**Background**
Robotics laboratories want to teach and test two-handed work at ordinary benches, by remote control and by recorded demonstration. They need a humanoid upper body, with head, two arms and five-finger hands, on a rolling stand. We are a specialist maker and sell through dealers, who set each robot up and service it. We expect to build 100 a year.

**Goals**
- 43 driven axes: waist 3, neck 2, each arm 7, each hand 12.
- Each hand lifts 10 kg briefly, close to the body, and holds 3 kg with both arms out level.
- Each fingertip presses briefly with 10 N.
- Reach from shoulder to fingertip: at least 700 mm.
- The body turns 60 degrees each way and leans 40 degrees forward.
- The head's camera sees both palms when the forearms are carried level.
- One person can set the shoulder height between 1.25 and 1.35 m.

**Constraints**
- It rolls through a doorway 800 mm wide and 2,000 mm high with its arms hanging, then stands firm. Mass: at most 70 kg.
- The base straddles a bench foot 450 mm wide and 300 mm deep.
- It must not tip with 3 kg in each hand, both arms level in front and the body upright.
- Emergency stop to ISO 13850, on the body and on a remote pendant. After a stop, body and arms stay where they are. A trapped person can be freed without software.
- No cable runs outside the arms.
- Supply: 48 V DC, 1.5 kW, from an external unit. Use is indoors and dry.
- Our shop mills, turns, welds, paints and assembles electronics. Regular suppliers offer moulding, die, sand and investment casting, forging, extrusion, sheet work, tube bending, 3D printing, gear cutting, grinding, heat treatment and circuit boards.

The designer's answer:

**What 10 kg does to an arm**

The palm lies 122 mm beyond the wrist axis, 362 mm beyond the elbow and 651 mm beyond the shoulder. With the forearm level, 10 kg puts 98 N × 0.122 m = 12 N m on the wrist and 98 × 0.362 = 35.5 N m on the elbow. The arm's own weight adds about 1 and 8 N m. With the arm out level, 3 kg gives 29 N × 0.651 m = 19 N m at the shoulder, and the arm itself adds an estimated 25 N m. So the shoulder holds about 44 N m continuously, and the short lift may use peak torque.

**One hollow drive in three sizes**

A 10:1 planetary drive is easy to push back, but holding 44 N m would take 44 / (10 × 0.9) = 4.9 N m from its motor. A flat 70 mm motor gives 0.75. I choose strain wave reducers at 100:1 with a bore through the middle, so the cables run inside the joints.

| Module | Diameter × length | Rated / peak | Used at |
|---|---|---|---|
| Large | 85 × 84 mm | 47 / 110 N m | waist, shoulders |
| Medium | 70 × 69 mm | 28 / 57 N m | upper-arm yaw, elbow |
| Small | 55 × 58 mm | 5.4 / 19 N m | forearm roll, wrist |

The large motor could give 0.75 × 100 × 0.7 = 52.5 N m, so the reducer sets its rating. Large and medium modules have spring-applied brakes: 1.2 N m × 100 holds 120 N m at the output, and 0.6 × 100 holds 60. The small module has none, which keeps it short.

Each module carries its own driver board and two encoders. An optical disc reads the rotor. A magnet on a tube that turns with the output reads the joint. Housings are turned and milled aluminium; shafts and tubes are stainless steel.

**A waist that two motors share**

Two loaded arms out level put 2 × 44 = 88 N m on waist pitch. One large module on that axis is rated at 47, so it loses. Instead, two modules sit side by side in the torso, and their 68 mm cranks push rods against a bar on the yaw output. Equal motion pitches the body and opposite motion rolls it. Upright, the rods' levers give 2 × 47 × 62.8 / 67.7 = 87 N m rated and 204 peak in pitch.

The cranks are longer than the bar's arm, so crank and rod stay 22 degrees off dead centre at every corner of travel. There, full peak torque would load a rod with 110 / (0.068 × sin 22°) = 4.3 kN, against rod ends rated at 10 kN. The bar then sees 4.3 kN × 76 mm / 520 mm³ = about 630 MPa, so it is 42CrMo4 hardened to 32 HRC. The lower ball studs bend too: 4.3 kN × 13 mm = 56 N m on an M8 joint, which may open. So the controller caps the force in a rod at 1.7 kN until a test clears more. That bends a stud by 22 N m, and it leaves the full peak torque upright, which takes 110 / 0.0677 = 1.6 kN.

**Arms as thin castings**

Each shoulder-roll and elbow module sits in a drum between two cheeks. One cheek is driven; the other runs on a 40 × 50 × 6 mm ball bearing, so the reducer's bearing doesn't carry the arm alone. The tubes are 81 and 71 mm across, with 3 mm walls round their modules.

At 200 pieces a year, investment casting in A356 suits these closed, curved shapes and needs a wax tool, not a die for molten metal. It asks for 0.8 mm of stock on machined faces, and for cores that reach out through open ends. Ribs inside each tube take the module's screws.

**Two wrist axes that cross**

Pitch and yaw should cross at one point, so that the hand tilts like a human one. Two modules 55 mm across can't share that point. Yaw keeps it. The pitch module moves 74 mm up the forearm and drives through a 20 mm crank and an equal lever, so torque passes 1:1. At 60 degrees the lever has shrunk to 10 mm, and peak torque puts 19 / 0.010 = 1,900 N in the link.

**Hands from bought finger modules**

Twelve geared servo modules of 1.5 N m peak drive each hand. A straight finger is 97 mm long, which gives 1.5 / 0.097 = 15 N at its tip. The thumb's swing axis is the weakest, at 1.5 / 0.134 = 11 N. Four hooked fingers carry 10 kg if the handle lies within 55 mm of the knuckles: 24.5 N × 0.055 m = 1.35 N m each. Links and palm frames are milled 7075.

**A base open at the front**

A single mast behind the body would carry 40 kg on a 255 mm arm, a standing moment of 100 N m before any load. So the main post stands under the waist. A cross bar beneath it would take 110 mm from the open space between the legs, so two welded gussets carry the post forward from bars behind it.

Steel tubes suit this volume: 40 × 40 × 2 mm for the base, and a front post of 36 × 36 × 4 mm in a 45 mm sleeve. At the forward tipping moment the post sees 230 N m / 4.5 cm³ = 51 MPa. Levelling castors let the base roll and then stand on feet.

The post has 18 rows of holes 17 mm apart and is held by six screws, which gives 187 mm of travel. About 40 kg, or 392 N, rests on it, so a 420 N gas spring inside should carry the body while the screws are out. Above 420 / 9.81 = 43 kg it would sink, so the spring must be matched to the weighed body. A rear post holds a safety tether.

**Torso, head and view**

Spine and shoulder plates of 10 mm 6061 are tied by 5 mm ribs, with dowels so that no piece is matched to another. The covers are 2.5 mm sintered PA12, painted; 100 sets a year don't justify moulds.

Two 11 m³/h fans draw air past 85 W of computers. At free flow it warms by about 12 K, and by more against the vents.

The neck nods 25 degrees and the camera looks a further 18 degrees down in its bezel. Palms on level forearms then lie 25 degrees below its axis, inside its half-view of 29.

**Stopping, and letting go**

The stop button, the pendant (only its socket is in the model yet) and the brake resistor's thermostat act on a safety relay. The drives brake first, and two contactors open 0.5 s later. Logic and brake release stay on a separate rail, so a button on the back opens one arm's brakes without software.

**Cables, assembly and service**

Power and CAN run from joint to joint. At shoulder roll and elbow the bundle twists along the module's tube and is held at both ends. Plugs at waist, shoulder, elbow and hand let a dealer change a section.

Modules are built and run on the bench first. Then come stand, waist, torso frame, covers and head. The arms are built aside, with the cable threaded before each joint closes, and hung last.

**Check against the brief**

- 43 axes: met.
- 10 kg lift: met by arms and waist on peak torque by calculation: wrist 13 of 19 N m, elbow 44 of 57, waist about 90 of 204. The grip misses it unless all four fingers share the load evenly, at 1.35 of 1.5 N m each round a handle, so it is to be tested. An uneven one drops the load, so stronger finger modules are needed, sized by that test. The windings' thermistors end each lift.
- 3 kg with arms level: not shown yet. The shoulders need 44 of 47 N m by estimate; a tenth more arm weight would use up nearly all of that margin, so a finished arm must be weighed, and lightened if too heavy. Each wrist takes 29.4 × 0.122 + 1 = 4.6 of 5.4 N m, and each of four fingers 7.4 × 0.055 = 0.4 of 0.6. With both arms out and the body upright, the waist needs 88 against 87 rated and narrowly misses it, so the controller leans the body back 5 degrees. The shoulders, 302 mm above the waist's centre, then move back 302 × sin 5° = 26 mm. An arm and its load weigh at least 29 + 25 / 0.651 = 67 N, so the waist needs 88 − 2 × 67 × 0.026 = 84.5 N m. At that lean the rods' levers give 2 × 47 × 61.2 / 67.0 = 86 N m rated. That is too close for an estimate, so a trial with 3 kg in each hand must show that the lean is enough; if not, the cranks need stronger modules.
- Fingertip force: met, 11 N at the worst axis.
- Reach: met, 788 mm.
- Turn and lean: met. The body would touch the rear post near 74 degrees of yaw; forward lean is 45. Even with all 40 kg at shoulder height, 40 degrees take 392 × 0.302 × sin 40° = 76 N m, of 2 × 47 × 60.0 / 58.7 = 96 rated there.
- Camera view: met with the head straight. When it turns, the chin nears the collar and the controller lessens the nod; beyond 29 − 25 = 4 degrees of this, the palms leave the view.
- Shoulder height: met, 1.20 to 1.39 m; one-person setting is to be tested.
- Doorway: met, 702 mm across the swivelling castors and 1,753 mm high.
- Standing firm on the levelling feet: to be tested.
- Mass: met by estimate, 57 to 62 kg.
- Bench foot: met, 518 mm clear between the castors and 380 mm deep up to the front post's sleeve, or 498 mm for a low foot that passes under it.
- Tipping: met, 88 N m against an estimated 230 forward. But 10 kg a hand at full reach and lean would tip it, so the controller enforces a load chart. No chart stops a push. With the rear castors 244 mm behind the front post, the stand would tip backward at 110 N m, or 110 / 1.39 = 79 N at shoulder height. So the legs carry them 364 mm behind it, which gives 110 + 570 × 0.12 = 178 N m, or 128 N. Sideways it is 165 N m, or 119 N, so a hard shove still tips it. Loads held out leave less: the chart allows 130 N m forward, 90 sideways and 60 backward, and then 100 / 1.39 = 72 N, 75 / 1.39 = 54 N and 118 / 1.39 = 85 N are enough. This stays open: the legs need outriggers that fold out past the doorway's width, sized for a push that the buyer has yet to name.
- ISO 13850: missed so far. The rear post, 118 mm behind the stop button, hampers a hand, so the button must move, and it needs a yellow ground. Performance level c or better has to be worked out for the stop, and the whole is to be tested.
- Holding after a stop: met from waist to elbow (waist pitch 130 of 2 × 120 × 62.8 / 67.7 = 223 N m, shoulder 98 × 0.651 + 25 = 89 of 120, elbow 44 of 60), missed beyond. Forearm and wrist sink slowly and the fingers go limp; the neck has no brakes either. All these drives need spring-applied brakes that the release buttons open, which thickens the wrist and lengthens the fingers. Beyond 1.5 / 10 = 0.150 m the thumb would miss its 10 N, so its swing module must then be stronger too.
- Freeing a person: met for the arms while the supply is on, though the force to push them back through their reducers is to be tested; missed for the waist, whose brakes have no release. The waist needs a release button too, and all of them a battery; how the body is kept from falling meanwhile has to be worked out.
- No outside arm cables: met down to the wrist, missed just above the hand, where a 1.2 mm lead crosses about 30 mm of open gap behind the wrist's stem. Thin leads also loop over the finger joints. The wrist's lead must run inside the stem and its foot, as the wrist's covers sweep the space behind them at full yaw. Under the pocket that clears those covers, the foot and its spigot are 2 + 7 = 9 mm thick. But the lead must dip below the pocket's floor within the 20 − 16 = 4 mm between the spigot's edge and the pocket's, so its way through the foot has to be worked out. Soft hoods on the backs of the finger joints must enclose the loops and still let the fingers close.
- Supply: met; the controller shares the 1.5 kW among the drives.

**What can still drop, tip or trap**

The model that follows has no brakes beyond the elbows or in the neck, no release for the waist, no battery behind the release buttons, no stronger finger modules, no inside way for the wrist's lead past the stem, no hoods over the finger joints, no outriggers, no pendant and no freely reached stop button on yellow. All of them must be in before any robot ships.

design.py (build123d, millimetres) builds the pieces and their assembly, and ends with product, the parts list, where each made piece names the folder of its shop programs. Its other words: bodies: what moves as one, the first standing still; joins: how the copies of a body hold; joints: a tree, each at 0 in the pose drawn; loops: pins that close a linkage; couples: gears, screws, belts and cables; cables: drawn only; order: each copy with the way it comes from, and how far; show: about six seconds of the product at work; yearly: how many are made in a year; spec: the ratings, loads, sizes and flows of such a product; drives: what moves each axis; tools: tool points with their payload; tolerances: datums, sizes and fits that matter, by piece. Part 1 of 6:

FILE: design.py
"""Humanoid upper body on a rolling twin-post stand: 43 driven axes. It faces -y; its left arm is at +x."""

import math
from bisect import bisect
from collections import defaultdict
from functools import cache
from itertools import accumulate
from typing import NamedTuple

from build123d import *


# ---------------------------------------------------------------- axes, above the floor
WAIST_FLANGE_Z, WAIST_Z = 1040, 1085
SHOULDER_Z, ARM_X, SHOULDER_FLANGE_X = 1387, 244, 176
UPPER_SEAM_Z, ELBOW_Z, ELBOW_Y = 1177, 1098, -12
LOWER_SEAM_Z, WRIST_DRIVE_Z, WRIST_Z, HAND_Z = 984, 932, 858, 806
NECK_FLANGE_Z, NECK_Z, NECK_Y = 1494, 1535, -8

# ---------------------------------------------------------------- screws
CLEAR = {2: 2.4, 2.2: 2.6, 2.5: 2.9, 2.9: 3.4, 3: 3.4, 4: 4.5, 5: 5.5, 6: 6.6, 8: 9}
PITCH = {2: 0.4, 2.5: 0.45, 3: 0.5, 4: 0.7, 5: 0.8, 6: 1, 8: 1.25, 10: 1.5}
CAP_HEAD = {2: 3.8, 2.5: 4.5, 3: 5.5, 4: 7, 5: 8.5, 6: 10, 8: 13}
COUNTERBORE = {2: 4.2, 3: 6, 4: 7.6, 5: 9.2}
PILOT = {2.2: 1.7, 2.9: 2.3}  # for thread-forming screws in nylon
SINK = 2.25  # a countersink's mouth, in screw diameters
SLIP, BOND, K5, M6_FIT, P6_FIT = 0.04, 0.05, 0.006, 0.008, 0.016  # on a diameter: pilots, bonded seats, journals of ball bearings, hardened pins, and those that only their fit holds
CLOSE_PILOT, CLOSE_BOND = 0.01, 0.02  # the h6 pilots and the bonded seats that centre a rotor on its reducer
LEAD_IN, SEAT_LEAD, BEND = 0.3, 0.5, 3.3  # chamfers on turned pieces and on milled seats; a cable's bends, in diameters


# ---------------------------------------------------------------- joint modules
class Motor(NamedTuple):
    od: float
    stack: float
    length: float  # over the end windings
    stator_bore: float
    gap: float
    rotor_bore: float
    rim: float
    torque: float
    grams: tuple  # stator, rotor


class Brake(NamedTuple):
    od: float
    t: float
    circle: float
    screw: tuple  # thread, length, grip
    lead: tuple  # where the coil's wires leave
    torque: float
    grams: tuple  # body, disc, hub


class Driver(NamedTuple):
    """A round circuit board."""
    od: float
    bore: float
    posts: tuple  # circle, angle of the first
    plug: tuple  # the outer one: angle, radius of its mouth


class Module(NamedTuple):
    """A hollow joint drive. Its output face is z = 0, and z runs back to the lid."""
    name: str
    size: int  # of the flat strain wave unit
    od: float
    gear_end: float
    spline: float  # width of the circular spline
    bolt_circle: float
    bolts: int
    bolt_length: float
    out_d: float
    out_circle: float
    out_holes: int
    out_thread: float
    out_engaged: float
    tube: tuple  # outside, bore
    bearing: tuple  # name, bore, outside
    motor: Motor
    body_d: float
    wall: float
    brake: Brake | None
    board: Driver
    harness: float  # the bundle of loose cores in its tube
    gear_rated: float
    peak: float
    speed: float
    gear_grams: float

    rated = property(lambda m: min(m.gear_rated, m.motor.torque * RATIO * EFFICIENCY))
    mount = property(lambda m: m.gear_end + PLATE_T + FLANGE_T)  # the face that seats in the link
    bolt_seat = property(lambda m: m.mount + BOLT_ENGAGED - m.bolt_length)
    teeth_d = property(lambda m: m.size * 2.54)
    race_end = property(lambda m: round(m.gear_end * 0.48))
    winding = property(lambda m: m.gear_end + PLATE_T + SPIGOTS[1] + WINDING_GAP)
    cam_end = property(lambda m: m.gear_end - SPLINE_RECESS)  # of the wave generator and the teeth
    stack = property(lambda m: m.winding + (m.motor.length - m.motor.stack) / 2)
    wall_end = property(lambda m: m.winding + m.motor.length + 1 + m.wall)
    front_bearing = property(lambda m: m.gear_end + 0.2)
    rear_bearing = property(lambda m: m.wall_end - 1 - ROTOR_BEARING_W)
    rings = property(lambda m: m.wall_end + (m.brake.t - RING_NEST if m.brake else 0))
    board_z = property(lambda m: m.rings + POST_H)
    end = property(lambda m: m.board_z + BOARD_T + LID_ROOM + LID_T)
    bolt_spots = property(lambda m: circle_of(m.bolt_circle, m.bolts, 180 / m.bolts))
    out_spots = property(lambda m: circle_of(m.out_circle, m.out_holes))
    dowel_spots = property(lambda m: circle_of(m.out_circle, 2, DOWEL_ANGLE))
    post_spots = property(lambda m: circle_of(m.board.posts[0], 3, m.board.posts[1]))
    tie_spots = property(lambda m: circle_of(m.bolt_circle, 2))  # two shorter screws close the module on the bench
    stub = property(lambda m: m.bearing[1] - 1)  # both ends of the rotor shaft
    lead_spot = property(lambda m: (4.5 - m.motor.od / 2, 0))


RATIO, EFFICIENCY = 100, 0.7
PLATE_T, FLANGE_T, BOLT_ENGAGED, ROTOR_BEARING_W = 1, 4.5, 7.5, 5
SPIGOTS, SPLINE_RECESS, CAM_PROUD, WINDING_GAP = (1.6, 2), 2, 0.5, 0.6  # the bearing plate's pilots in the reducer and in the motor housing
POST_D, POST_H, BOARD_T, LID_ROOM, LID_T = 6, 4.8, 1.6, 3.2, 1.2
ROTOR_RING_D, OUTPUT_RING_D, RING_T, RING_GAP, RING_NEST, RING_SHOULDER = 25, 18.5, 1.2, 0.3, 1.5, 0.25
MAGNET_T, READER_H, READER_GAP = 1.6, 1.1, 1  # the output's magnet; the code disc's reader under the board, and its gap to the track
FLAT, HUB_WALL, HUB_R, DISC_SLOT, SEAL_W, TIE_SUNK, TIE_SHORTER = 0.5, 1.5, 3, (1.1, 3.1), 3, 2, 10
DOWEL_D, DOWEL_L, DOWEL_IN, DOWEL_ANGLE, DIAMOND = 5, 12, 6, 30, (0.02, 0.4, 0.72)  # a diamond pin's play, and its corners in diameters
CODE_TRACK_R, GRIP_DEEP, GRIP_FLANGE, CORE_D = 11, 8, 0.8, 1.3  # the rotor's code disc is read at that radius; the cable grip in a board's bore; one core
LARGE = Module("Large", 25, 85, 37, 8, 79, 8, 45, 58, 44, 6, 5, 8, (12, 10), ("6803", 17, 26), Motor(70, 10, 20, 51, 0.6, 40, 2, 0.75, (192, 72)), 73.6, 3.5,
               Brake(52, 10, 45, (3, 8, 4.8), (21, -9), 1.2, (98, 8, 6)), Driver(71, 12, (64, 20), (90, 31.5)), 4.5, 47, 110, 210, 1200)
MEDIUM = Module("Medium", 20, 70, 30, 7, 64, 6, 35, 45, 34, 6, 4, 6, (10, 8), ("6802", 15, 24), Motor(55, 10, 16, 39, 0.6, 29, 1.6, 0.4, (108, 38)), 58.6, 2.5,
                Brake(42, 7, 36, (2, 6, 3.6), (14, -12), 0.6, (38, 4, 4)), Driver(57, 10, (50, 0), (60, 24.5)), 4, 28, 57, 300, 650)
SMALL = Module("Small", 14, 55, 25, 6, 49, 4, 30, 31, 25, 10, 3, 5, (7.5, 6), ("6801", 12, 21), Motor(40, 8, 15.2, 25.5, 0.4, 17, 1.5, 0.1, (56, 17)), 43.6, 2.5,
               None, Driver(43, 9, (36, 0), (75, 18.5)), 3, 5.4, 19, 300, 350)
MODULES = (LARGE, MEDIUM, SMALL)

# ---------------------------------------------------------------- stand
TUBE, TUBE_WALL, TUBE_R, BASE_Z = 40, 2, 4, 100
LEG_X, LEG_Y, BAR_Y = 305, (-408, 392), (110, 252)  # the legs reach well behind the rear post, against a push from the front
CASTOR_Y, CASTOR_H, CASTOR_TOP, CASTOR_HOLES, CASTOR_T = (-380, 364), 74, 55, 42, 3
WHEEL_D, WHEEL_W, CASTOR_W, TRAIL, CASTOR_PAD_T = 42, 20, 31, 24, 6
FOOT_W, FOOT_Y, FOOT_T, FOOT_BOLT_X = 140, (90, 284), 8, (-60, -42, 42, 60)
FOOT_Z = BASE_Z + TUBE / 2 + FOOT_T
SLEEVE, SLEEVE_WALL, POST, POST_WALL, POST_R, REAR_Y = 45, 4, 36, 2, 4, 255
FRONT_SLEEVE_Z, REAR_SLEEVE_Z = (228, 745), (FOOT_Z, 924)
FRONT_POST_Z, REAR_POST_Z, FRONT_POST_WALL = (608, 951), (780, 1620), 4
HOLE_STEP, HOLE_Y, FRONT_HOLES, REAR_HOLES, SET_ROWS = 17, 9, 18, 10, (10, 61, 112)  # the rows lie so far below a sleeve's mouth
STRIP_W, STRIP_T, STRIP_END, PLUG_WELD = 27, 6, 3, 8  # nut strips inside the tubes
POST_X = (SLEEVE - POST) / 2 - SLEEVE_WALL  # its screws draw a post against one wall of its sleeve
# A gas spring in the front post carries the body while its height is set. Tube and rod; the stroke; its eye's diameter, width and reach; its (x, y); the seat's width and depth
SPRING_D, SPRING_STROKE, SPRING_EYE, SPRING_AT, SPRING_SEAT = (18, 8), 300, (14, 6, 14), (POST_X - STRIP_T / 2, -4), (24.8, 21)
SPRING_BUSH = (6.2, 8.1, 21.6)  # bore, the eye's bore, length: it keeps the eye in the middle between the post's wall and nut strip
SPRING_EYE_Z, SPRING_FOOT_Z = FRONT_SLEEVE_Z[1] - SET_ROWS[-1] + (FRONT_HOLES - 1.5) * HOLE_STEP, FRONT_SLEEVE_Z[0] + STRIP_T
GUSSET_T, APRON_T, APRON_R, GUSSET_ROWS = 3, 3, 4, (244, 266, 288, 310)
KNEE, TOE, GUSSET_TOP, HEEL = (-25.5, 223), (104, FOOT_Z), (26, 327), (281, 213)
INLET, REMOTE = ((165, 185), 20, 24), ((165, 222), 14, 20)  # sockets in the right gusset, for the supply and the remote stop: (y, z), hole, screws apart
POST_PLATE, POST_PLATE_Z, POST_PLAY, BLOCK_SCREWS = (92, 100, 8), 946, 0.2, (72, 82)
LUG_T, LUG_REACH, LUG_DROP, LUG_HOLE = 6, 22, 12, 8
SHACKLE_WIRE, SHACKLE_L, SHACKLE_R, SHACKLE_PIN = 5, 48, (6.5, 10), 6  # radii of the bow and at the eyes

# ---------------------------------------------------------------- waist
BLOCK_W, BLOCK_D, BLOCK_Z, BLOCK_KNEE = (92, 116), 108, (POST_PLATE_Z + POST_PLATE[2], 1032), 1013
FACE_T, FACE_SCREWS, SIDE_T, SIDE_SCREWS = 6, ((35, 1011), (21, 972)), (2.5, 8), ((47.3, 968), (52.5, 1014))  # the block's plates and side covers; the screws' (x, z)
YOKE_BASE_D, YOKE_BASE_T, LUG_W, LUG_Y = 62, 10, 48, (28, 38)
CROSS_X, CROSS_Y, CROSS_H, CROSS_BORE = 32.5, 27, 22, 16
WAIST_BEARING, PIN_THREAD, PIN_DEEP, SHIM = ("7001", 12, 28, 8), 10, 11, (12, 18, 1)
# From the waist centre. The cranks are longer than the anchor bar's arm, so crank and rod stay 22 degrees off dead centre at every corner of pitch and roll
CRANK_X, CRANK_Z, CRANK_T, CRANK_R, CRANK_DROP, ANCHOR = 86, 115, 8, 68, 8, (-62, -19)
CRANK_TIP = (-CRANK_R * math.cos(math.radians(CRANK_DROP)), CRANK_Z - CRANK_R * math.sin(math.radians(CRANK_DROP)))
BALL_D, BALL_W, BALL_NECK, EYE_D, EYE_W, ROD_END_L, ROD_D, WASHER = 16, 14, 10.4, 23, 6, 40, 12, (8.4, 16, 1.6)
BAR_D, BAR_TIGHT, BAR_COLLAR, NOSE_W, NOSE_R, BAR_THREAD, ROD_THREAD = 18, 0.03, (22, 3), LUG_W, 13, 19, 19
BALL_X = CRANK_X + CRANK_T + BALL_W / 2
# The lower rod ends have a ball stud, as a screw's head has no room inside the hem band. From the ball's centre to its crown and to its shoulder; its hexagon; its thread's length
STUD_CROWN, STUD_REACH, STUD_HEX, STUD_THREAD = 6, 13, (13, 4), 16
BAR_END = BALL_X - STUD_REACH

# ---------------------------------------------------------------- torso, from the waist centre
SHOULDER_H, DECK_H, TOP_H = SHOULDER_Z - WAIST_Z, 355, 411
FRAME_T, RIB_T, DECK_T, FRAME_Y = 10, 5, 6, 50
SPINE_X, BLADE_X = CRANK_X - LARGE.mount, SHOULDER_FLANGE_X - LARGE.mount  # outer faces of spine and shoulder plates
SPINE_ROWS, BLADE_ROWS, DECK_SCREW_Y = (140, 270, 328), (SHOULDER_H - 28, SHOULDER_H + 28), 40
SPINE_DOWELS, BLADE_DOWELS, FRAME_DOWEL = (124, 300), (SHOULDER_H - 14, SHOULDER_H + 14), (6, 12)
RIB_FOOT, RIB_PORT, LIFT_EYE = (78, 116), (54, 72, 194, 216), (406, 12, 11)  # (x, z); the leads' window; the eye's height, hole and radius
CHEST_SPOTS, BACK_SPOTS = ([(s * x, z) for s in (-1, 1) for x, z in spots] for spots in (((76, 228), (84, 324)), ((80, 268), (62, 324))))
FLANK_SPOTS, COWL_SPOTS, COLLAR_X = [(-41, 226), (41, 226)], [(s * 36, t * 36) for s in (-1, 1) for t in (-1, 1)], 38
HEM_SPOTS = [(-32, 36), (12, 36)]
TONGUE_DEEP, HEM_BOSS = 6, (7, 10)  # under the hem screws' heads: the flanks' tongues, which the push rods' ends pass, and their bosses' diameter and depth
COMPUTER, AI_MODULE, COMPUTER_H, FINS, AI_FAN_SPOTS = (108, 104, 30), (100, 87, 40), 250, (6, 18), [(-22, -8), (22, -8)]
POWER_BOARD, POWER_ROWS, POWER_H, SPACER_H = (68, 140), (-65, 0, 65), 245, 6
POWER_SPOTS = [(s * 29, v) for s in (-1, 1) for v in POWER_ROWS]
POWER_PLUGS = {"return": (-25, -53), "drives": (-25, -41), "supply": (-25, -29), "waist yaw": (14, -62), "neck": (9, -50), "right crank": (14, -38), "left crank": (14, -26), "right shoulder pitch": (14, -14), "left shoulder pitch": (14, -2),
               "resistor": (26, 12), "precharge": (-28, 10), "safety relay": (-26, 21), "computer": (23, 54), "AI module": (-27, 54), "fans": (28, 42), "release": (28, -20)}
PLUG_H, POWER_LEAD, REMOTE_LEAD = 10, 3.8, 3
WAIST_SOCKET, WAIST_SOCKET_H, WAIST_SOCKET_EARS, WAIST_HOOD, WAIST_NOSE = (42, 16, 14), 126, 52, 22, (36, 8, 9)  # the body parts from the stand's harness here
CONTACTOR, CONTACTOR_AT, CONTACTOR_EARS, CONTACTOR_STUDS = (40, 36, 40), (36, 168), 52, 20
RESISTOR, RESISTOR_H, RESISTOR_SPOTS = (65, 47.5, 24), 172, [(-17.5, -18.5), (17.5, 18.5)]
THERMOSTAT, THERMOSTAT_TAB = (22, 9, 4.5), 1
SAFETY_RELAY, RELAY_LUGS = (76, 18, 64), 86
SHELL, SEAM = 2.5, 0.6
# height, half width, front, back, fullness (back, front)
TORSO = [(-24, 121, -116, 92, (3.4, 3.4)), (61, 121, -116, 92, (3.4, 3.4)), (145, 127, -120, 92, (3.4, 3.4)), (205, 138, -126, 94, (3.4, 3.3)), (255, 149, -132, 96, (3.3, 2.8)),
         (297, 155, -135, 96, (3.2, 2.6)), (328, 154, -128, 93, (3.1, 2.6)), (353, 147, -113, 86, (3, 2.6)), (384, 119, -74, 63, (3, 2.8)), (TOP_H, 80, -39, 37, (3.4, 3.4))]
TORSO_MID = -12
CHEST_EDGE = [(-97, 40), (-96, 96), (-91, 147), (-79, 204), (-52, 254), (-40, 290)]  # (y, z)
CHEST_TOP, BACK_Y, HEM_TOP, HEM_FOOT = 353, 52, 51, -19
HEM_ARCH = [(0, 27), (62, 22), (100, 1), (117, HEM_FOOT - 1)]  # (x, z), lower edge
HEM_CREST = [(0, 74), (62, 72), (100, 59), (117, HEM_TOP - 1)]
CHEST_LINE = [(62, 60), (66, 141), (80, 204), (108, 253), (142, 296)]
GRILLE_H, GRILLE_STEP, GRILLE_ROWS, STAR = 293, 21.5, (2, 4, 4, 2), 5.5
SPEAKER_D, SPEAKER_H, SPEAKER_Y = 50, 16, -125
FAN, FAN_T, FAN_HOLES, FAN_X, FAN_H, FAN_Y, VENT_STEP, VENT_W = 40, 10, 32, 28, 325, 82, 6, 3.2
STOP_H, STOP_D, STOP_Y, STOP_TRAVEL = 95, 22, (88, 93), 4
RELEASE_X, RELEASE_D, RELEASE_TRAVEL, RELEASE_DEEP = 42, 12, 2, 20  # a button beside it opens each arm's brakes
NETWORK_H, NETWORK_D, NETWORK_DEEP = 48, 20, 28
# x, front, back, below and above the shoulder axis
COWL = [(112, -92, 78, -70, 80), (140, -86, 75, -68, 79), (165, -75, 70, -66, 75), (188, -66, 65, -64, 70)]
COWL_MOUTH = 119

# ---------------------------------------------------------------- neck and head; the head from the height of the neck's pitch axis
SERVO_D, SERVO_L, SERVO_HORN, SERVO_CIRCLE, HORN_CIRCLE = 44, 46, 30, 34, 23
NECK_D, NECK_T = 60, 6
HEAD = [(-29, 30, -88, -20), (-4, 47, -103, 0), (25, 60, -104, 25), (65, 72, -104, 58), (95, 78, -108, 85), (125, 78, -110, 92), (148, 78, -112, 93), (218, 78, -112, 93)]
HEAD_DOME = 68
JAW_FRONT = [(-125, -6), (-102, -4), (-90, 7), (-67, 51), (-35, 96), (-8, 127), (27, 144), (120, 158)]  # (y, z)
JAW_BACK = [(120, 130), (56, 130), (17, 110), (-10, 68), (-35, 9), (-64, -22), (-87, -28), (-125, -28)]
LINER_FRONT = [(-125, 22), (-82, 30), (-66, 60), (-50, 92), (-48, 124), (0, 140), (120, 166)]
FLOOR_LINE, HEAD_PAD_Z = [(-125, 16), (-14, 58)], 36
BROW = [(-130, 109), (-66, 109)]
CAMERA, CAMERA_Y, CAMERA_H, BEZEL, BEZEL_RIM = (110, 32, 26), -119, 134, (128, 50), (118, 40)
CAMERA_TILT, CAMERA_SUNK = 18, 2  # the camera looks down inside its bezel, at the hands
JAW_SCREW, CROWN_SCREW = (75.5, -22, 76), (78, -36, 114)
BROW_Z, BROW_SPOTS, MIC_Y, MIC_D = 119, [(-38, -60), (38, -60)], -30, 42


# ---------------------------------------------------------------- arms
class Fork(NamedTuple):
    """A link with two cheeks round a drum. The drum's axis is x, the base lies toward +z."""
    base: Module  # whose output carries it
    drum: Module
    top: float  # the base module's output face, above the drum's axis
    offset: float  # of the base's centre, along y
    base_d: float
    r: float
    inner: float
    outer: float
    slot: float
    arch: float
    grip: float  # of the base's screws
    cap: tuple  # radius, where the tip lies, the tip's radius
    harness: tuple  # how far from the drum's axis its clamp and its plug lie


SEAM_H, RECESS = 3, 1.5
SHOULDER_FORK = Fork(LARGE, LARGE, ARM_X - SHOULDER_FLANGE_X, 0, 105, 42, 45, 53, 52, 5, 8, (33, (0, 48), 13), (35, 52))
ELBOW_YOKE = Fork(MEDIUM, MEDIUM, UPPER_SEAM_Z - SEAM_H - ELBOW_Z, -ELBOW_Y, 81, 40, 37.5, 44, 62, 20, 10, (33, (8, 54), 6), (29, 47))
CHEEK_GRIP, CAP_H, CAP_WALL = 4, 4.2, 1.2
IDLER, IDLER_CIRCLE, IDLER_BORE, IDLER_PILOT, DRUM_WALL = ("6708", 40, 50, 6), 32, 24, 26, 3.6
JOINT_SOCKET, SOCKET_FLANGE, SOCKET_LIP, PLUG_HEAD, PLUG_NOSE, PLUG_ASIDE = (12, 10), (14, 1), 1.5, 6.5, (9, 5.5), 2.4  # diameters and lengths; the cheek that is left under the flange
CLAMP, CLAMP_SCREWS, CLAMP_SQUEEZE, CHANNEL_PLAY, BEND_SLOT = (7, 19, 2), 12, 0.4, 0.5, 11  # the harness's way along a driven cheek
UPPER_D, UPPER_BORE, SHOULDER_DRUM_D, LOWER_D, LOWER_BORE, LOBE_D = 81, 75, 91, 71, 65, 7
WRIST_DRUM_D, WRIST_HALF, CHEEK_T, CHEEK_R, CHEEK_CIRCLE, CHEEK_WINDOW = 66, 31.1, 3, (19, 28), 61, 52
WRIST_CRANK_X, WRIST_CRANK_R, WRIST_COVER_H = 27.3, 20, {1: 8, -1: 5.4}  # the covers over the link and over the harness
WRIST_PIN, PIN_TIGHT, LINK_BUSH_D, WRIST_LINK_T, WRIST_LINK_W, E_RING, PIN_LAND = 6, 0.025, 8, 4, 12, (4, 9, 0.7), 1
JOURNAL_UNDER, BUSH_OVER = 0.015, 0.02  # the middles of f7 and of the fitted bush's bore
TRUNNION_D, TRUNNION_BORE, TRUNNION_SEAT, BUSH_FLANGE, PIN_BOSS_D = 15, 10, 17, (23, 1), 11.5
WRIST_FLANGE_Y, WRIST_FLAT, THRUST_X, IDLER_SEAT = -29, WRIST_HALF - 0.55, WRIST_HALF - BUSH_FLANGE[1] - 0.05, IDLER[2] + 0.02
WRIST_BARREL = [(29.4, -26), (31.8, -18), (33, 0), (31.8, 14), (29.2, 23.6), (23.5, 32.1)]  # (radius, y)
STEM_D, STEM_W, STEM_T, STEM_FOOT, STEM_SPIGOT = 38, 17, 7, 5, 7
STEM_RELIEF = (38, 32, 12, 3)  # length, width, corner radius and depth of a pocket in the stem's foot: the wrist's covers dip into it at full yaw
STOCK, PRINT = 0.8, 40  # on the castings' machined faces; how far a core stands out

# ---------------------------------------------------------------- hands: s runs from the flange to the fingertips, x to the hand's back, the thumb is at -y
HAND_FLANGE_D, HAND_FLANGE_H, HAND_SOCKET_D, HAND_SOCKET_H, RADIAL_S = 48, 16, 40, 11, 4.2
HAND = [(16.3, -24, 27, -19, 19), (30, -37, 43, -22, 23), (55, -43, 51, -22, 25), (85, -43, 51, -21, 23), (102, -43, 50, -19, 20)]  # s, y from and to, x from and to
PALM_X, ROOT_X, ROOT_S, HAND_WALL, HAND_INSET = (-4, -1), 3, 25, 1.5, 5
KNUCKLE_X, PHALANX, FINGER_TIP, THUMB_PHALANX, THUMB_TIP, THUMB_BASE = 6.5, 55, 42, 56, 51, 27
KNUCKLES = {"index": (-26.5, 110), "middle": (-4, 110), "ring": (16, 107), "little": (36, 104)}  # (y, s)
SPREAD_BACK, THUMB_ROOT = 27, (-23, 30)
KNUCKLE_BENT, MIDDLE_BENT, THUMB_SWUNG, THUMB_BENT, THUMB_TIP_BENT = 8, 10, 30, 60, 11
SERVO_R, SERVO_HALF, SERVO_TAIL, DISC_D, DISC_Y, DISC_CIRCLE, CASE_HOLES = 7.5, 6, 27, 12, 6.8, 8, (17, 23)  # the finger module
CASE_SEAMS = (11, 14, 20)
EAR_Y, EAR_PLAY, LINK_FLOOR, WALL_BACK, FLOOR_BACK, BRIDGE, CORNER_R = 9, 0.05, 9.5, 11.5, 14, (13.5, 20), 2.2
TIP_ROOT, NAIL_Z, COVER_SPOTS = 18, 3, [(16.8, -4.5), (16.8, 4.5)]
FINGER_LEAD, WRIST_LEAD, ARM_LEAD = 0.8, 1.2, 2  # flat cables, drawn round at their thickness
TIP_LEAD_HOLE, TIP_LEAD_Z, THUMB_LEAD_HOLE, PALM_LEAD, LEAD_Z = 3.2, 3.5, 4.5, (7, 76), SERVO_R + FINGER_LEAD / 2 + 0.1
HAND_PLUGS = {"wrist": (0, 13), "palm side": (0, -14.25), "finger": [(x, -13) for x in (-19, -10.5, 10.5, 19)]}
HAND_SPOTS = [(-36.5, 49), (-39.4, 79), (40.3, 39), (46, 82)]  # (y, s) of the cover screws
HAND_BOARD, HAND_BOARD_AT, HAND_BOARD_SPOTS, HAND_BOARD_X = (54, 38), (9, 54), [(-23.5, 0), (23.5, 0)], 2


# ================================================================ features
CUT, KEEP = Mode.SUBTRACT, Mode.INTERSECT
ORIGIN, FAR = [(0, 0)], 250


def circle_of(d, count, start=0):
    return [(d / 2 * math.cos(a), d / 2 * math.sin(a)) for a in (math.radians(start + k * 360 / count) for k in range(count))]


def corners(a, b):
    return [(s * a / 2, t * b / 2) for s in (-1, 1) for t in (-1, 1)]


def both_sides(half):
    """An outline that is symmetric about its second axis, from its right half."""
    return [*half, *[(-p[0], *p[1:]) for p in reversed(half) if p[0]]]


def frame(origin, z_dir, x_dir):
    return Location(Plane(origin, x_dir=x_dir, z_dir=z_dir))


def level(on, w):
    """The sketch plane at w along "x" (it shows y, z), "y" (x, z), "z" (x, y) or a frame's z, and the way in which w grows."""
    if on == "y":
        return Plane.XZ.offset(-w), Vector(0, 1, 0)
    plane = Plane(on) if isinstance(on, Location) else {"x": Plane.YZ, "z": Plane.XY}[on]
    return plane.offset(w), plane.z_dir


def outline(points):
    """A face through (u, v) or (u, v, corner radius)."""
    face = Face(Wire.make_polygon([(p[0], p[1], 0) for p in points]))
    for u, v, r in (p for p in points if len(p) > 2 and p[2]):
        face = face.fillet_2d(r, [face.vertices().sort_by_distance((u, v, 0))[0]])
    return face


def rounded_box(u0, u1, v0, v1, r=0):
    return outline([(u0, v0, r), (u1, v0, r), (u1, v1, r), (u0, v1, r)])


def curved(*runs):
    """A face bounded by smooth curves through each run of points, with straight lines from one run to the next."""
    edges = [Edge.make_spline([Vector(*p) for p in run]) if len(run) > 2 else Edge.make_line(*run) for run in runs if len(run) > 1]
    return Face(Wire(edges + [Edge.make_line(a[-1], b[0]) for a, b in zip(runs, [*runs[1:], runs[0]])]))


def teardrop(r, tip, tip_r):
    """A circle about the origin and another about tip, joined by their tangents."""
    tip = Vector(*tip)
    way, spread = tip.normalized(), math.degrees(math.acos((r - tip_r) / tip.length))
    a, b = way.rotate(Axis.Z, spread), way.rotate(Axis.Z, -spread)
    return Face(Wire([Edge.make_three_point_arc(a * r, way * -r, b * r), Edge.make_line(b * r, tip + b * tip_r),
                      Edge.make_three_point_arc(tip + b * tip_r, tip + way * tip_r, tip + a * tip_r), Edge.make_line(tip + a * tip_r, a * r)]))


def prism(face, a, b, on="z"):
    plane, way = level(on, a)
    return Solid.extrude(plane * face, way * (b - a))


def slab(face, a, b, on="z", mode=Mode.ADD):
    plane, way = level(on, a)
    extrude(plane * face, amount=b - a, dir=way, mode=mode)


def rod(d, a, b, spots=ORIGIN, on="z", mode=Mode.ADD):
    with Locations(*[level(on, (a + b) / 2)[0].location * Pos(*spot) for spot in spots]):
        Cylinder(d / 2, abs(b - a), mode=mode)


def hole(d, a, b, spots=ORIGIN, on="z"):
    rod(d, a, b, spots, on, CUT)


def turned(profile, on="z", spots=ORIGIN, mode=Mode.ADD):
    """Revolves (radius, w) or (radius, w, corner radius) about the axis."""
    plane, way = level(on, 0)
    for spot in spots:
        centre = plane.from_local_coords(spot)
        revolve(Plane(centre, x_dir=plane.x_dir, z_dir=plane.x_dir.cross(way)) * outline(profile), Axis(centre, way), mode=mode)


def ring(bore, outside, a, b, on="z", mode=Mode.ADD):
    turned([(bore / 2, a), (outside / 2, a), (outside / 2, b), (bore / 2, b)], on, mode=mode)


def sunk_hole(thread, face, end, spots=ORIGIN, on="z", over=0):
    """A clearance hole from face to end, countersunk at 90 degrees; the cone runs on over the face where that rises beside it."""
    mouth, r, face = SINK * thread / 2 + over, CLEAR[thread] / 2, face - math.copysign(over, end - face)
    turned([(0, face), (mouth, face), (r, face + math.copysign(mouth - r, end - face)), (r, end), (0, end)], on, spots, CUT)


def bored(d, mouth, end, spots=ORIGIN, on="z"):
    """A seat with a lead-in at its mouth."""
    turned([(0, mouth), (d / 2 + SEAT_LEAD, mouth), (d / 2, mouth + math.copysign(SEAT_LEAD, end - mouth)), (d / 2, end), (0, end)], on, spots, CUT)


def square_tube(side, wall, r, length):
    """Along z from 0."""
    with BuildPart() as tube:
        slab(rounded_box(-side / 2, side / 2, -side / 2, side / 2, r), 0, length)
        slab(rounded_box(wall - side / 2, side / 2 - wall, wall - side / 2, side / 2 - wall, max(r - wall, 0)), 0, length, mode=CUT)
    return tube.part


# ================================================================ sculpted bodies
def section(x, y0, y1, z0, z1, n, mid):
    """The outline across X at x: y0 to y1 wide at height mid, z0 to z1 high. n (above, below): 2 an ellipse, 3 full, 6 nearly square."""
    y, half, edges = (y0 + y1) / 2, (y1 - y0) / 2, []
    for high, power in zip((z1 - mid, z0 - mid), n):
        turns = [k * math.pi / 400 for k in range(401)]
        rise = [abs(math.sin(t)) ** (2 / power) if 0 < k < 400 else 0 for k, t in enumerate(turns)]
        fine = [Vector(x, y + half * math.copysign(abs(math.cos(t)) ** (2 / power), math.cos(t)), mid + high * r) for t, r in zip(turns, rise)]
        run = [0, *accumulate((b - a).length for a, b in zip(fine, fine[1:]))]
        spots = [(bisect(run, s := run[-1] * k / 12) - 1, s) for k in range(1, 12)]
        points = [fine[0], *(fine[i] + (fine[i + 1] - fine[i]) * ((s - run[i]) / (run[i + 1] - run[i])) for i, s in spots), fine[-1]]
        ways = [Vector(0, 0, way * high).normalized() * (run[-1] / 12) for way in (1, -1)]
        edges.append(Edge.make_spline(points, ways, parameters=list(range(13)), scale=False))
    return Wire(edges)


def dome(row, depth):
    """Rows that close a body over depth."""
    x, y0, y1, z0, z1, n, mid = row
    y = (y0 + y1) / 2
    return [(x - depth * (1 - math.sqrt(1 - f * f)), y + (y0 - y) * f, y + (y1 - y) * f, mid + (z0 - mid) * f, mid + (z1 - mid) * f, n, mid) for f in (1, 0.99, 0.97, 0.93, 0.87, 0.8, 0.7, 0.6, 0.5, 0.4, 0.3, 0.2, 0.12)]


def even(rows):
    """Rows at even steps, on curves that pass through the given ones and never overshoot them."""
    flat = [(*r[:5], *(r[5] if isinstance(r[5], tuple) else (r[5], r[5])), r[6]) for r in rows]
    steps = [math.hypot(b[0] - a[0], max(abs(v - u) for u, v in zip(a[1:5], b[1:5]))) for a, b in zip(flat, flat[1:])]
    rates = [[(v - u) / h for u, v in zip(a, b)] for a, b, h in zip(flat, flat[1:], steps)]
    slopes = [rates[0], *([2 * p * q / (p + q) if p * q > 0 else 0 for p, q in zip(a, b)] for a, b in zip(rates, rates[1:])), rates[-1]]
    out, count = [], min(max(round(sum(steps) / 15), 12), 30)
    for i in range(count):
        s, k = i * sum(steps) / (count - 1), 0
        while k < len(steps) - 1 and s > steps[k]:
            s, k = s - steps[k], k + 1
        t, h = s / steps[k], steps[k]
        r = [(1 + 2 * t) * (1 - t) ** 2 * a + t * (1 - t) ** 2 * h * p + t * t * (3 - 2 * t) * b + t * t * (t - 1) * h * q for a, b, p, q in zip(flat[k], flat[k + 1], slopes[k], slopes[k + 1])]
        out.append((*r[:5], (r[5], r[6]), r[7]))
    return out


def body(rows, wall=0.0, domed=0, past=(1, 1), at=Plane.XY):
    """A smooth solid along X through rows (x, y0, y1, z0, z1, n, mid), its last end closed over the depth domed. With wall: the room inside, which runs past the open ends."""
    rows = list(rows)
    if wall:
        slope = lambda k, i: (rows[min(k + 1, len(rows) - 1)][i] - rows[max(k - 1, 0)][i]) / (rows[min(k + 1, len(rows) - 1)][0] - rows[max(k - 1, 0)][0])
        rows = [(r[0], *(r[i] + wall * math.hypot(1, slope(k, i)) * (1 if i % 2 else -1) for i in range(1, 5)), *r[5:]) for k, r in enumerate(rows)]
        rows[0], rows[-1] = (rows[0][0] - past[0], *rows[0][1:]), (rows[-1][0] + (-wall if domed else past[1]), *rows[-1][1:])
    if domed:
        rows = rows[:-1] + dome(rows[-1], domed - wall)
    return Solid.make_loft([at * section(*r) for r in even(rows)])


UPRIGHT = Plane((0, 0, 0), x_dir=(0, 0, 1), z_dir=(0, 1, 0))  # rows are (z, x from and to, y from and to)
HANGING = Plane((0, 0, 0), x_dir=(0, 0, -1), z_dir=(1, 0, 0))  # rows are (-z, y from and to, x from and to)


def mirrored(part):
    with BuildPart() as other:
        add(mirror(part, Plane.YZ, mode=Mode.PRIVATE))
    return other.part


# ================================================================ standard parts
def hexagon(across):
    return outline(circle_of(across / math.cos(math.pi / 6), 6))


@cache
def make_cap_screw(d, length):
    """ISO 4762."""
    with BuildPart() as screw:
        turned([(0, -length), (0.38 * d, -length), (d / 2, 0.12 * d - length), (d / 2, 0), (CAP_HEAD[d] / 2, 0), (CAP_HEAD[d] / 2, 0.9 * d), (CAP_HEAD[d] / 2 - 0.08 * d, d), (0, d)])
        slab(hexagon(0.8 * d), 0.45 * d, d, mode=CUT)
    return screw.part


@cache
def make_sunk_screw(d, length):
    """ISO 10642."""
    with BuildPart() as screw:
        turned([(0, -length), (0.4 * d, -length), (d / 2, 0.1 * d - length), (d / 2, -0.62 * d), (1.12 * d, 0), (0, 0)])
        slab(hexagon(0.64 * d), -0.45 * d, 0, mode=CUT)
    return screw.part


@cache
def make_button_screw(d, length):
    """ISO 7380."""
    with BuildPart() as screw:
        turned([(0, -length), (0.38 * d, -length), (d / 2, 0.12 * d - length), (d / 2, 0), (0.95 * d, 0), (0.95 * d, 0.1 * d), (0.76 * d, 0.36 * d), (0.42 * d, 0.55 * d), (0, 0.55 * d)])
        slab(hexagon(0.62 * d), 0.2 * d, d, mode=CUT)
    return screw.part


@cache
def make_tapping_screw(d, length):
    """Pan head, thread-forming."""
    with BuildPart() as screw:
        turned([(0, -length), (0.1 * d, -length), (d / 2, 0.8 * d - length), (d / 2, 0), (0.95 * d, 0), (0.95 * d, 0.45 * d), (0.64 * d, 0.82 * d), (0, 0.82 * d)])
        for u, v in ((0.45 * d, 0.1 * d), (0.1 * d, 0.45 * d)):
            slab(rounded_box(-u, u, -v, v), 0.4 * d, d, mode=CUT)
    return screw.part


@cache
def make_nut(d, across, height):
    with BuildPart() as nut:
        slab(hexagon(across), 0, height)
        hole(d, 0, height)
    return nut.part


@cache
def make_dowel(d, length):
    """ISO 2338; m6, but drawn at its nominal size"""
    with BuildPart() as pin:
        turned([(0, 0), (0.4 * d, 0), (d / 2, 0.1 * d), (d / 2, length - 0.1 * d), (0.4 * d, length), (0, length)])
    return pin.part


@cache
def make_pull_dowel():
    """DIN 7979: a screw in the thread of its outer end draws it out."""
    with BuildPart() as pin:
        add(make_dowel(DOWEL_D + M6_FIT, DOWEL_L))
        hole(2.5, 0, 6)
    return pin.part


@cache
def make_diamond_pin(d, length, deep, over):
    """Beside a dowel or a pilot: its tip is relieved toward that, along x, so that it only clocks. A screw in the thread of its shank draws it out."""
    tip, along, across = d - DIAMOND[0], DIAMOND[1] * d, DIAMOND[2] * d
    with BuildPart() as pin:
        add(make_dowel(d + over, length))
        hole(2.5, 0, length - deep)
        with BuildSketch(Plane.XY.offset(length - deep)):
            Circle(d)
            add(outline([(along, 0), (0, across), (-along, 0), (0, -across)]) & Face(Wire.make_circle(tip / 2)), mode=CUT)
        extrude(amount=deep, mode=CUT)
    return pin.part


@cache
def make_e_ring():
    """DIN 6799."""
    groove, outside, t = E_RING
    with BuildPart() as clip:
        ring(groove, outside, 0, t)
        slab(rounded_box(0, outside, -0.42 * groove, 0.42 * groove), 0, t, mode=CUT)
    return clip.part


@cache
def make_sleeve(bore, outside, length):
    with BuildPart() as sleeve:
        ring(bore, outside, 0, length)
    return sleeve.part


@cache
def make_cable_bush(bore, length):
    """Lines a hole of that bore."""
    with BuildPart() as bush:
        ring(bore - 1, bore - BOND, 0, length)
    return bush.part


@cache
def make_inner_ring(bore, outside, width):
    with BuildPart() as race:
        ring(bore, bore + 0.32 * (outside - bore), 0, width)
    return race.part


@cache
def make_outer_ring(bore, outside, width):
    """With the balls and both seals."""
    inner, shield = (bore + 0.32 * (outside - bore)) / 2 + 0.05, (outside - 0.3 * (outside - bore)) / 2
    with BuildPart() as race:
        turned([(inner, 0.3), (shield, 0.3), (shield, 0), (outside / 2, 0), (outside / 2, width), (shield, width), (shield, width - 0.3), (inner, width - 0.3)])
    return race.part


@cache
def make_plug(side, wall, r):
    """A plug for square tube. Its ribs, which grip the bore, are drawn as a smooth face"""
    with BuildPart() as plug:
        slab(rounded_box(-side / 2, side / 2, -side / 2, side / 2, r), 0, 2.5)
        inside = side / 2 - wall
        slab(rounded_box(-inside, inside, -inside, inside, r - wall), -10, 0)
        slab(rounded_box(2 - inside, inside - 2, 2 - inside, inside - 2, 1), -10, 0, mode=CUT)
    return plug.part


# ================================================================ joint modules
def race_ridge(m, grow):
    """The row of crossed rollers, as a ridge on the inner ring."""
    r, z, h = m.out_d / 2 + grow, (m.race_end + 4.5) / 2, m.size / 8
    return [(r, z - h), (r + h, z), (r, z + h)]


@cache
def make_output_flange(m):
    """Inner ring of the reducer's crossed roller bearing."""
    r, bore = m.out_d / 2, m.tube[0] / 2
    with BuildPart() as flange:
        turned([(bore + 1.6, 0), (r - LEAD_IN, 0), (r, LEAD_IN), *race_ridge(m, 0), (r, m.race_end), (bore, m.race_end), (bore, 2), (bore + 1.6, 2)])
        hole(m.out_thread, 0, m.out_engaged + 2, m.out_spots)
        if m is not SMALL:
            hole(DOWEL_D + 2 * M6_FIT, 0, DOWEL_IN + 0.5, m.dowel_spots)
    return flange.part


@cache
def make_output_bearing(m):
    """Outer ring of the crossed roller bearing, which reaches back round the cup."""
    r, collar, back, room = m.out_d / 2 + 0.05, m.bolt_circle / 2 - 3.1, m.gear_end - m.spline, m.teeth_d / 2 + 1
    with BuildPart() as race:
        turned([(r + 3, 2), (collar, 2), (collar, m.bolt_seat), (m.od / 2, m.bolt_seat), (m.od / 2, back), (room, back), (room, m.race_end), (r, m.race_end), *race_ridge(m, 0.05)[::-1], (r, 4.5), (r + 3, 4.5)])
        hole(CLEAR[3], 0, back, m.bolt_spots + m.tie_spots)
        for s in (-1, 1):
            slab(rounded_box(s * (collar + 0.1), s * m.od, -3.2, 3.2), 0, m.bolt_seat + TIE_SUNK, mode=CUT)
    return race.part


@cache
def make_output_seal(m):
    """As moulded: its lip presses on the flange, its rim in the bore."""
    r = m.out_d / 2
    with BuildPart() as seal:
        turned([(r + 0.8, 2), (r + 3.15, 2), (r + 3.15, 4.5), (r + 2.2, 4.5), (r + 2.2, 2.8), (r + 1.2, 2.8), (r + 0.6, 4), (r - 0.35, 3.6)])
    return seal.part


@cache
def make_circular_spline(m):
    """The reducer's fine teeth and oval cam are drawn as smooth, round faces"""
    with BuildPart() as spline:
        ring(m.teeth_d + 0.1, m.od, m.gear_end - m.spline, m.gear_end)
        hole(m.bolt_circle - 6, m.cam_end, m.gear_end)
        hole(CLEAR[3], 0, m.gear_end, m.bolt_spots + m.tie_spots)
    return spline.part


@cache
def make_flexspline(m):
    r, bore, boss, z = m.teeth_d / 2 - 0.1, m.tube[0] / 2 + 0.5, m.out_d / 2 - 4, m.race_end
    with BuildPart() as cup:
        turned([(bore, z), (boss, z), (boss, z + 1), (r, z + 1), (r, m.cam_end), (r - 0.6, m.cam_end), (r - 0.6, z + 1.6), (boss, z + 1.6), (boss, z + 3), (bore, z + 3)])
    return cup.part

def flatted(m, play=0):
    """The section of the rotor shaft's ends: round, with two flats."""
    half = (m.stub - play) / 2 - FLAT
    return (Face(Wire.make_circle((m.stub - play) / 2)) & rounded_box(-FAR, FAR, -half, half)).face()


@cache
def make_wave_generator(m):
    """Its collar holds the input seal."""
    r, a, b = m.teeth_d / 2 - 0.75, m.gear_end - m.spline, m.cam_end
    with BuildPart() as plug:
        rod(2 * r, a, b)
        ring(m.stub, 2 * r, a - CAM_PROUD, a)
        ring(m.stub, m.stub + 3, a - SEAL_W, a)
        slab(flatted(m), a, b, mode=CUT)
        ring(2 * r - 6, 2 * r - 2, b - 1, b, mode=CUT)  # the track of its thin ball bearing
    return plug.part


@cache
def make_input_seal(m):
    """As moulded: its lip runs on the cable tube, and keeps the grease out of the hollow shaft."""
    lip, r, a = m.tube[0] / 2 - 0.2, m.stub / 2 + 0.1, m.gear_end - m.spline - SEAL_W
    with BuildPart() as seal:
        turned([(r, a), (r, a + 2.5), (lip + 0.6, a + 2.5), (lip, a + 0.8), (lip + 0.6, a + 0.4), (lip + 1, a + 1.7), (r - 0.6, a + 1.7), (r - 0.6, a)])
    return seal.part


@cache
def make_bearing_plate(m):
    """Centres the motor housing on the reducer. The rotor's front bearing is bonded into it; the rear one floats."""
    lip, seat = m.bearing[2] / 2 - 1.2, (m.bearing[2] + CLOSE_BOND) / 2
    face, back, end = m.gear_end, m.gear_end + PLATE_T, m.front_bearing + ROTOR_BEARING_W
    front, rear, nose, tail = (m.bolt_circle - 6 - CLOSE_PILOT) / 2, (m.motor.od - CLOSE_PILOT) / 2, face - SPIGOTS[0], back + SPIGOTS[1]
    with BuildPart() as plate:
        turned([(lip, nose), (front - LEAD_IN, nose), (front, nose + LEAD_IN), (front, face), (m.od / 2, face), (m.od / 2, back), (rear, back), (rear, tail - LEAD_IN), (rear - LEAD_IN, tail),
                (seat + 2, tail), (seat + 2, end), (seat + LEAD_IN, end), (seat, end - LEAD_IN), (seat, m.front_bearing), (lip, m.front_bearing)])
        hole(CLEAR[3], 0, end, m.bolt_spots + m.tie_spots)
    return plate.part


@cache
def make_motor_housing(m):
    seat, bore, face, floor, step = m.bearing[2] / 2, m.motor.od / 2, m.gear_end + PLATE_T, m.wall_end - m.wall, m.stack + m.motor.stack
    r = (m.body_d - 0.1) / 2
    with BuildPart() as housing:
        turned([(bore + LEAD_IN, face), (m.od / 2, face), (m.od / 2, m.mount), (r, m.mount), (r, m.wall_end - LEAD_IN), (r - LEAD_IN, m.wall_end), (seat - 1.2, m.wall_end), (seat - 1.2, m.wall_end - 0.8), (seat, m.wall_end - 0.8),
                (seat, m.rear_bearing + LEAD_IN), (seat + LEAD_IN, m.rear_bearing), (seat + 2, m.rear_bearing), (seat + 2, floor), (bore - 0.8, floor), (bore - 0.8, step), (bore, step), (bore, face + LEAD_IN)])
        rod(POST_D, m.wall_end, m.board_z, m.post_spots)
        hole(2, m.board_z - 5.6, m.board_z, m.post_spots)
        hole(CLEAR[3], face, m.mount, m.bolt_spots)
        hole(4.5, floor, m.wall_end, [m.lead_spot])
        hole(3, face, m.mount, m.tie_spots)
        if m.brake:
            hole(m.brake.screw[0], floor, m.wall_end, circle_of(m.brake.circle, 3))
    return housing.part


@cache
def make_stator(m):
    k = m.motor
    r, bore, a, b = (k.od - BOND) / 2, k.stator_bore / 2, m.stack, m.stack + k.stack
    with BuildPart() as stator:
        turned([(bore, a), (bore + 1.3, a), (bore + 1.3, m.winding), (r - k.rim, m.winding), (r - k.rim, a), (r, a), (r, b), (r - k.rim, b), (r - k.rim, m.winding + k.length), (bore + 1.3, m.winding + k.length), (bore + 1.3, b), (bore, b)])
    return stator.part


@cache
def make_rotor(m):
    with BuildPart() as rotor:
        ring(m.motor.rotor_bore, m.motor.stator_bore - 2 * m.motor.gap, m.stack, m.stack + m.motor.stack)
    return rotor.part


@cache
def make_rotor_shaft(m):
    """Two flats on its nose drive the wave generator, and two on its tail the brake's hub."""
    r, bore, seat = (m.bearing[1] + K5) / 2, m.tube[0] / 2 + 0.5, (m.motor.rotor_bore - BOND) / 2
    stub, nose, tail, step = (m.stub - CLOSE_BOND) / 2, m.gear_end - m.spline, m.rings + RING_GAP + RING_T, m.stack + m.motor.stack
    shoulder, neck, flat = m.front_bearing + ROTOR_BEARING_W, m.wall_end + RING_GAP, (m.stub - BOND) / 2 - FLAT
    with BuildPart() as shaft:
        turned([(bore, nose), (stub - LEAD_IN, nose), (stub, nose + LEAD_IN), (stub, m.cam_end), (r - 0.2, m.cam_end), (r, m.cam_end + 0.2), (r, shoulder), (r + 1.2, shoulder), (r + 1.2, m.stack - 0.8), (seat + 1.2, m.stack - 0.8), (seat + 1.2, m.stack),
                (seat, m.stack), (seat, step - LEAD_IN), (seat - LEAD_IN, step), (r + 1.2, step), (r + 1.2, m.rear_bearing), (r, m.rear_bearing), (r, neck - 0.2), (r - 0.2, neck), (stub, neck), (stub, tail - LEAD_IN), (stub - LEAD_IN, tail), (bore, tail)])
        for a, b in [(nose, m.cam_end)] + [(neck, tail)] * bool(m.brake):
            for s in (-1, 1):
                slab(rounded_box(-r, r, s * flat, s * r), a, b, mode=CUT)
    return shaft.part


@cache
def make_cable_tube(m):
    """Bonded into the output flange: it keeps the harness off the rotor, and brings the output's angle to the board."""
    r, bore, shoulder = (m.tube[0] - BOND) / 2, m.tube[1] / 2, m.rings + 2 * RING_GAP + RING_T
    with BuildPart() as tube:
        turned([(bore + 0.8, 0.2), (r + 1.4, 0.2), (r + 1.4, 2), (r, 2), (r, shoulder), (r - RING_SHOULDER, shoulder), (r - RING_SHOULDER, shoulder + MAGNET_T), (bore, shoulder + MAGNET_T), (bore, 1)])
    return tube.part


@cache
def make_rotor_encoder_ring(m):
    """A reflective code disc, whose rim rises round the output's ring and brings the track up to its reader. It is of stainless steel, which neither draws that ring's field nor drags on it."""
    with BuildPart() as disc:
        ring(m.stub, ROTOR_RING_D, 0, RING_T)
        ring(OUTPUT_RING_D + 2 * RING_GAP, ROTOR_RING_D, RING_T, POST_H - READER_H - READER_GAP - RING_GAP)
    return disc.part


@cache
def make_output_encoder_ring(m):
    """Magnetised across its diameter; the board's angle chip lies over its rim."""
    with BuildPart() as magnet:
        ring(m.tube[0] - 2 * RING_SHOULDER, OUTPUT_RING_D, 0, MAGNET_T)
    return magnet.part


def hub_square(m, play=0):
    half = m.stub / 2 + HUB_WALL + play
    return rounded_box(-half, half, -half, half, HUB_R + play)


@cache
def make_brake_body(m):
    """Friction plate, armature and coil, round the disc; the rotor's encoder ring runs in its back."""
    k, (thread, _, grip) = m.brake, m.brake.screw
    r, bore, back = k.od / 2, (m.stub / 2 + HUB_WALL - HUB_R) * math.sqrt(2) + HUB_R + 0.5, ROTOR_RING_D / 2 + 1
    with BuildPart() as brake:
        turned([(bore, 0), (r, 0), (r, k.t), (back, k.t), (back, k.t - RING_NEST), (bore, k.t - RING_NEST), (bore, DISC_SLOT[1]), (k.circle / 2 - 2.5, DISC_SLOT[1]), (k.circle / 2 - 2.5, DISC_SLOT[0]), (bore, DISC_SLOT[0])])
        hole(CLEAR[thread], 0, k.t, circle_of(k.circle, 3))
        hole(COUNTERBORE[thread], grip, k.t, circle_of(k.circle, 3))
    return brake.part


@cache
def make_brake_disc(m):
    """It floats on the hub's square."""
    with BuildPart() as disc:
        rod(m.brake.circle - 6, DISC_SLOT[0] + 0.05, DISC_SLOT[1] - 0.05)
        slab(hub_square(m, 0.025), *DISC_SLOT, mode=CUT)
    return disc.part


@cache
def make_brake_hub(m):
    """It stands on the shaft's shoulder, and the encoder ring stands on it. It is non-magnetic, as it lies right under the output's magnet."""
    end = m.rings - m.wall_end + RING_GAP
    with BuildPart() as hub:
        slab(hub_square(m), RING_GAP, end)
        slab(flatted(m), 0, end, mode=CUT)
    return hub.part


@cache
def make_driver_board(m):
    with BuildPart() as pcb:
        ring(m.board.bore, m.board.od, 0, BOARD_T)
        hole(2.2, 0, BOARD_T, m.post_spots)
        hole(5, 0, BOARD_T, [(1 - m.board.od / 2, 0)])  # notch for the motor's leads
    return pcb.part


@cache
def make_driver_lid(m):
    """Its posts clamp the board, and it keeps the harness off the parts."""
    top = LID_ROOM + LID_T
    with BuildPart() as lid:
        ring(m.board.bore + 7, m.board.od, LID_ROOM, top)
        rod(POST_D, 0, LID_ROOM, m.post_spots)
        sunk_hole(2, top, 0, m.post_spots)
    return lid.part


@cache
def make_cable_grip(m):
    """The harness is bonded into its nose, which hangs free in the tube: it twists along the tube, and lies still at the plug. z = 0 is the board's top."""
    bore, nose, seat, under = m.harness / 2, m.tube[1] / 2 - 0.6, (m.board.bore - 0.2) / 2, -BOARD_T
    with BuildPart() as grip:
        turned([(bore, -GRIP_DEEP), (nose - LEAD_IN, -GRIP_DEEP), (nose, LEAD_IN - GRIP_DEEP), (nose, under - 1.2), (seat, under), (seat, 0), (seat + 0.8, 0), (seat + 0.8, GRIP_FLANGE), (seat - 0.8, GRIP_FLANGE), (bore, under - 1.2)])
    return grip.part


def lobes(m, at, end):
    """Takes from a casting's core a rib for each of a module's mounting screws."""
    for angle in (180 / m.bolts + k * 360 / m.bolts for k in range(m.bolts)):
        tip = m.body_d / 2 - STOCK
        slab(rounded_box(tip, tip + 30, -LOBE_D / 2, LOBE_D / 2, 1.5), m.mount - STOCK, end, at * Rot(Z=angle), CUT)


def module_seat(m, at, deep=BOLT_ENGAGED + 2.5):
    """The tapped holes for a module's screws."""
    hole(3, m.mount, m.mount + deep, m.bolt_spots, at)


def used_spots(m):
    """Five of the small flange's ten threads are enough, but for the wrist's stem."""
    return m.out_spots[::2] if m is SMALL else m.out_spots


def output_seat(m, at, grip, reach, spots=None, bore=None, dowels=1):
    """Counterbored screw holes, the dowels' holes and the cable's hole in what a module's output carries. A diamond pin clocks what has a pilot; a dowel and a diamond pin locate what has none."""
    hole(CLEAR[m.out_thread], -grip, 0, spots or used_spots(m), at)
    hole(COUNTERBORE[m.out_thread], -reach, -grip, spots or used_spots(m), at)
    if bore != 0:
        hole(bore or m.tube[1] + 4, -reach, 0, on=at)
    if m is not SMALL:
        hole(DOWEL_D, -reach, 0, m.dowel_spots[:dowels], at)


def output_pilot(m, at):
    bored(m.out_d + SLIP, RECESS, 0, on=at)


# ================================================================ stand
FOOT_SPOTS = [(x, y) for x in FOOT_BOLT_X for y in BAR_Y]
GUSSET_SPOTS = [(s * HOLE_Y, z) for s in (-1, 1) for z in GUSSET_ROWS]
SLEEVE_GUSSET_SPOTS = [(y, z - FRONT_SLEEVE_Z[0]) for y, z in GUSSET_SPOTS]


def set_spots(sleeve, z0):
    """The screws that set a post's height, measured from z0."""
    return [(s * HOLE_Y, sleeve[1] - row - z0) for s in (-1, 1) for row in SET_ROWS]


def post_spots(sleeve, post, count):
    return [(s * HOLE_Y, sleeve[1] - SET_ROWS[-1] + k * HOLE_STEP - post[0]) for s in (-1, 1) for k in range(count)]


@cache
def make_base_leg():
    with BuildPart() as leg:
        add(square_tube(TUBE, TUBE_WALL, TUBE_R, LEG_Y[1] - LEG_Y[0]))
    return leg.part


@cache
def make_cross_bar():
    with BuildPart() as bar:
        add(square_tube(TUBE, TUBE_WALL, TUBE_R, 2 * LEG_X - TUBE))
        hole(CLEAR[6], 0, TUBE, [(0, LEG_X - TUBE / 2 + x) for x in FOOT_BOLT_X], "x")
        hole(PLUG_WELD, 0, TUBE, [(0, LEG_X - TUBE / 2 + s * FOOT_W / 7) for s in (-1, 1)], "x")
    return bar.part


def nut_strip(start, end, thread, spots):
    """Welded inside a tube, so that the screws clamp solid metal; it runs along y."""
    with BuildPart() as strip:
        slab(rounded_box(-STRIP_W / 2, STRIP_W / 2, start, end), 0, STRIP_T)
        hole(thread, 0, STRIP_T, spots)
    return strip.part


@cache
def make_foot_nut_strip():
    with BuildPart() as strip:
        add(nut_strip(-FOOT_W / 2, FOOT_W / 2, 6, [(0, x) for x in FOOT_BOLT_X]))
    return strip.part


@cache
def make_gusset_nut_strip():
    with BuildPart() as strip:
        add(nut_strip(STRIP_END, GUSSET_ROWS[-1] + 8 - FRONT_SLEEVE_Z[0], 5, SLEEVE_GUSSET_SPOTS))
    return strip.part


@cache
def make_post_nut_strip(sleeve, post, count):
    spots = post_spots(sleeve, post, count)
    with BuildPart() as strip:
        add(nut_strip(STRIP_END, spots[-1][1] + 8, 5, spots))
    return strip.part


SPRING_SPOT = [(SPRING_AT[1], SPRING_EYE_Z - FRONT_POST_Z[0])]  # the screw through the gas spring's eye


@cache
def make_front_post_nut_strip():
    with BuildPart() as strip:
        add(make_post_nut_strip(FRONT_SLEEVE_Z, FRONT_POST_Z, FRONT_HOLES))
        hole(6, 0, STRIP_T, SPRING_SPOT)
    return strip.part


@cache
def make_spring_seat():
    """Welded into the sleeve's foot, against the front wall; the leads pass behind it."""
    (w, d), wall = SPRING_SEAT, SLEEVE_WALL - SLEEVE / 2
    with BuildPart() as seat:
        slab(rounded_box(-w / 2, w / 2, wall, wall + d, 1), 0, STRIP_T)
    return seat.part


SPRING_MOUTH = SPRING_FOOT_Z + SPRING_STROKE - SPRING_EYE_Z


@cache
def make_gas_spring_tube():
    """Its eye is the origin. It is fully out at the post's top setting, so it cannot push the post from the sleeve."""
    (tube, plunger), (eye, width, reach) = SPRING_D, SPRING_EYE
    with BuildPart() as spring:
        turned([(0, -reach), (tube / 2, -reach, 2), (tube / 2, SPRING_MOUTH, 2), (0, SPRING_MOUTH)])
        slab(outline(both_sides([(eye / 2 - 1, -reach), (eye / 2, eye / 2, eye / 2 - 0.5)])), -width / 2, width / 2, "x")
        hole(SPRING_BUSH[1], -width, width, on="x")
        hole(plunger + 0.05, SPRING_MOUTH, SPRING_MOUTH + 20)
    return spring.part


@cache
def make_spring_eye_bush():
    bore, eye, length = SPRING_BUSH
    with BuildPart() as bush:
        ring(bore, eye - BOND, -length / 2, length / 2)
    return bush.part
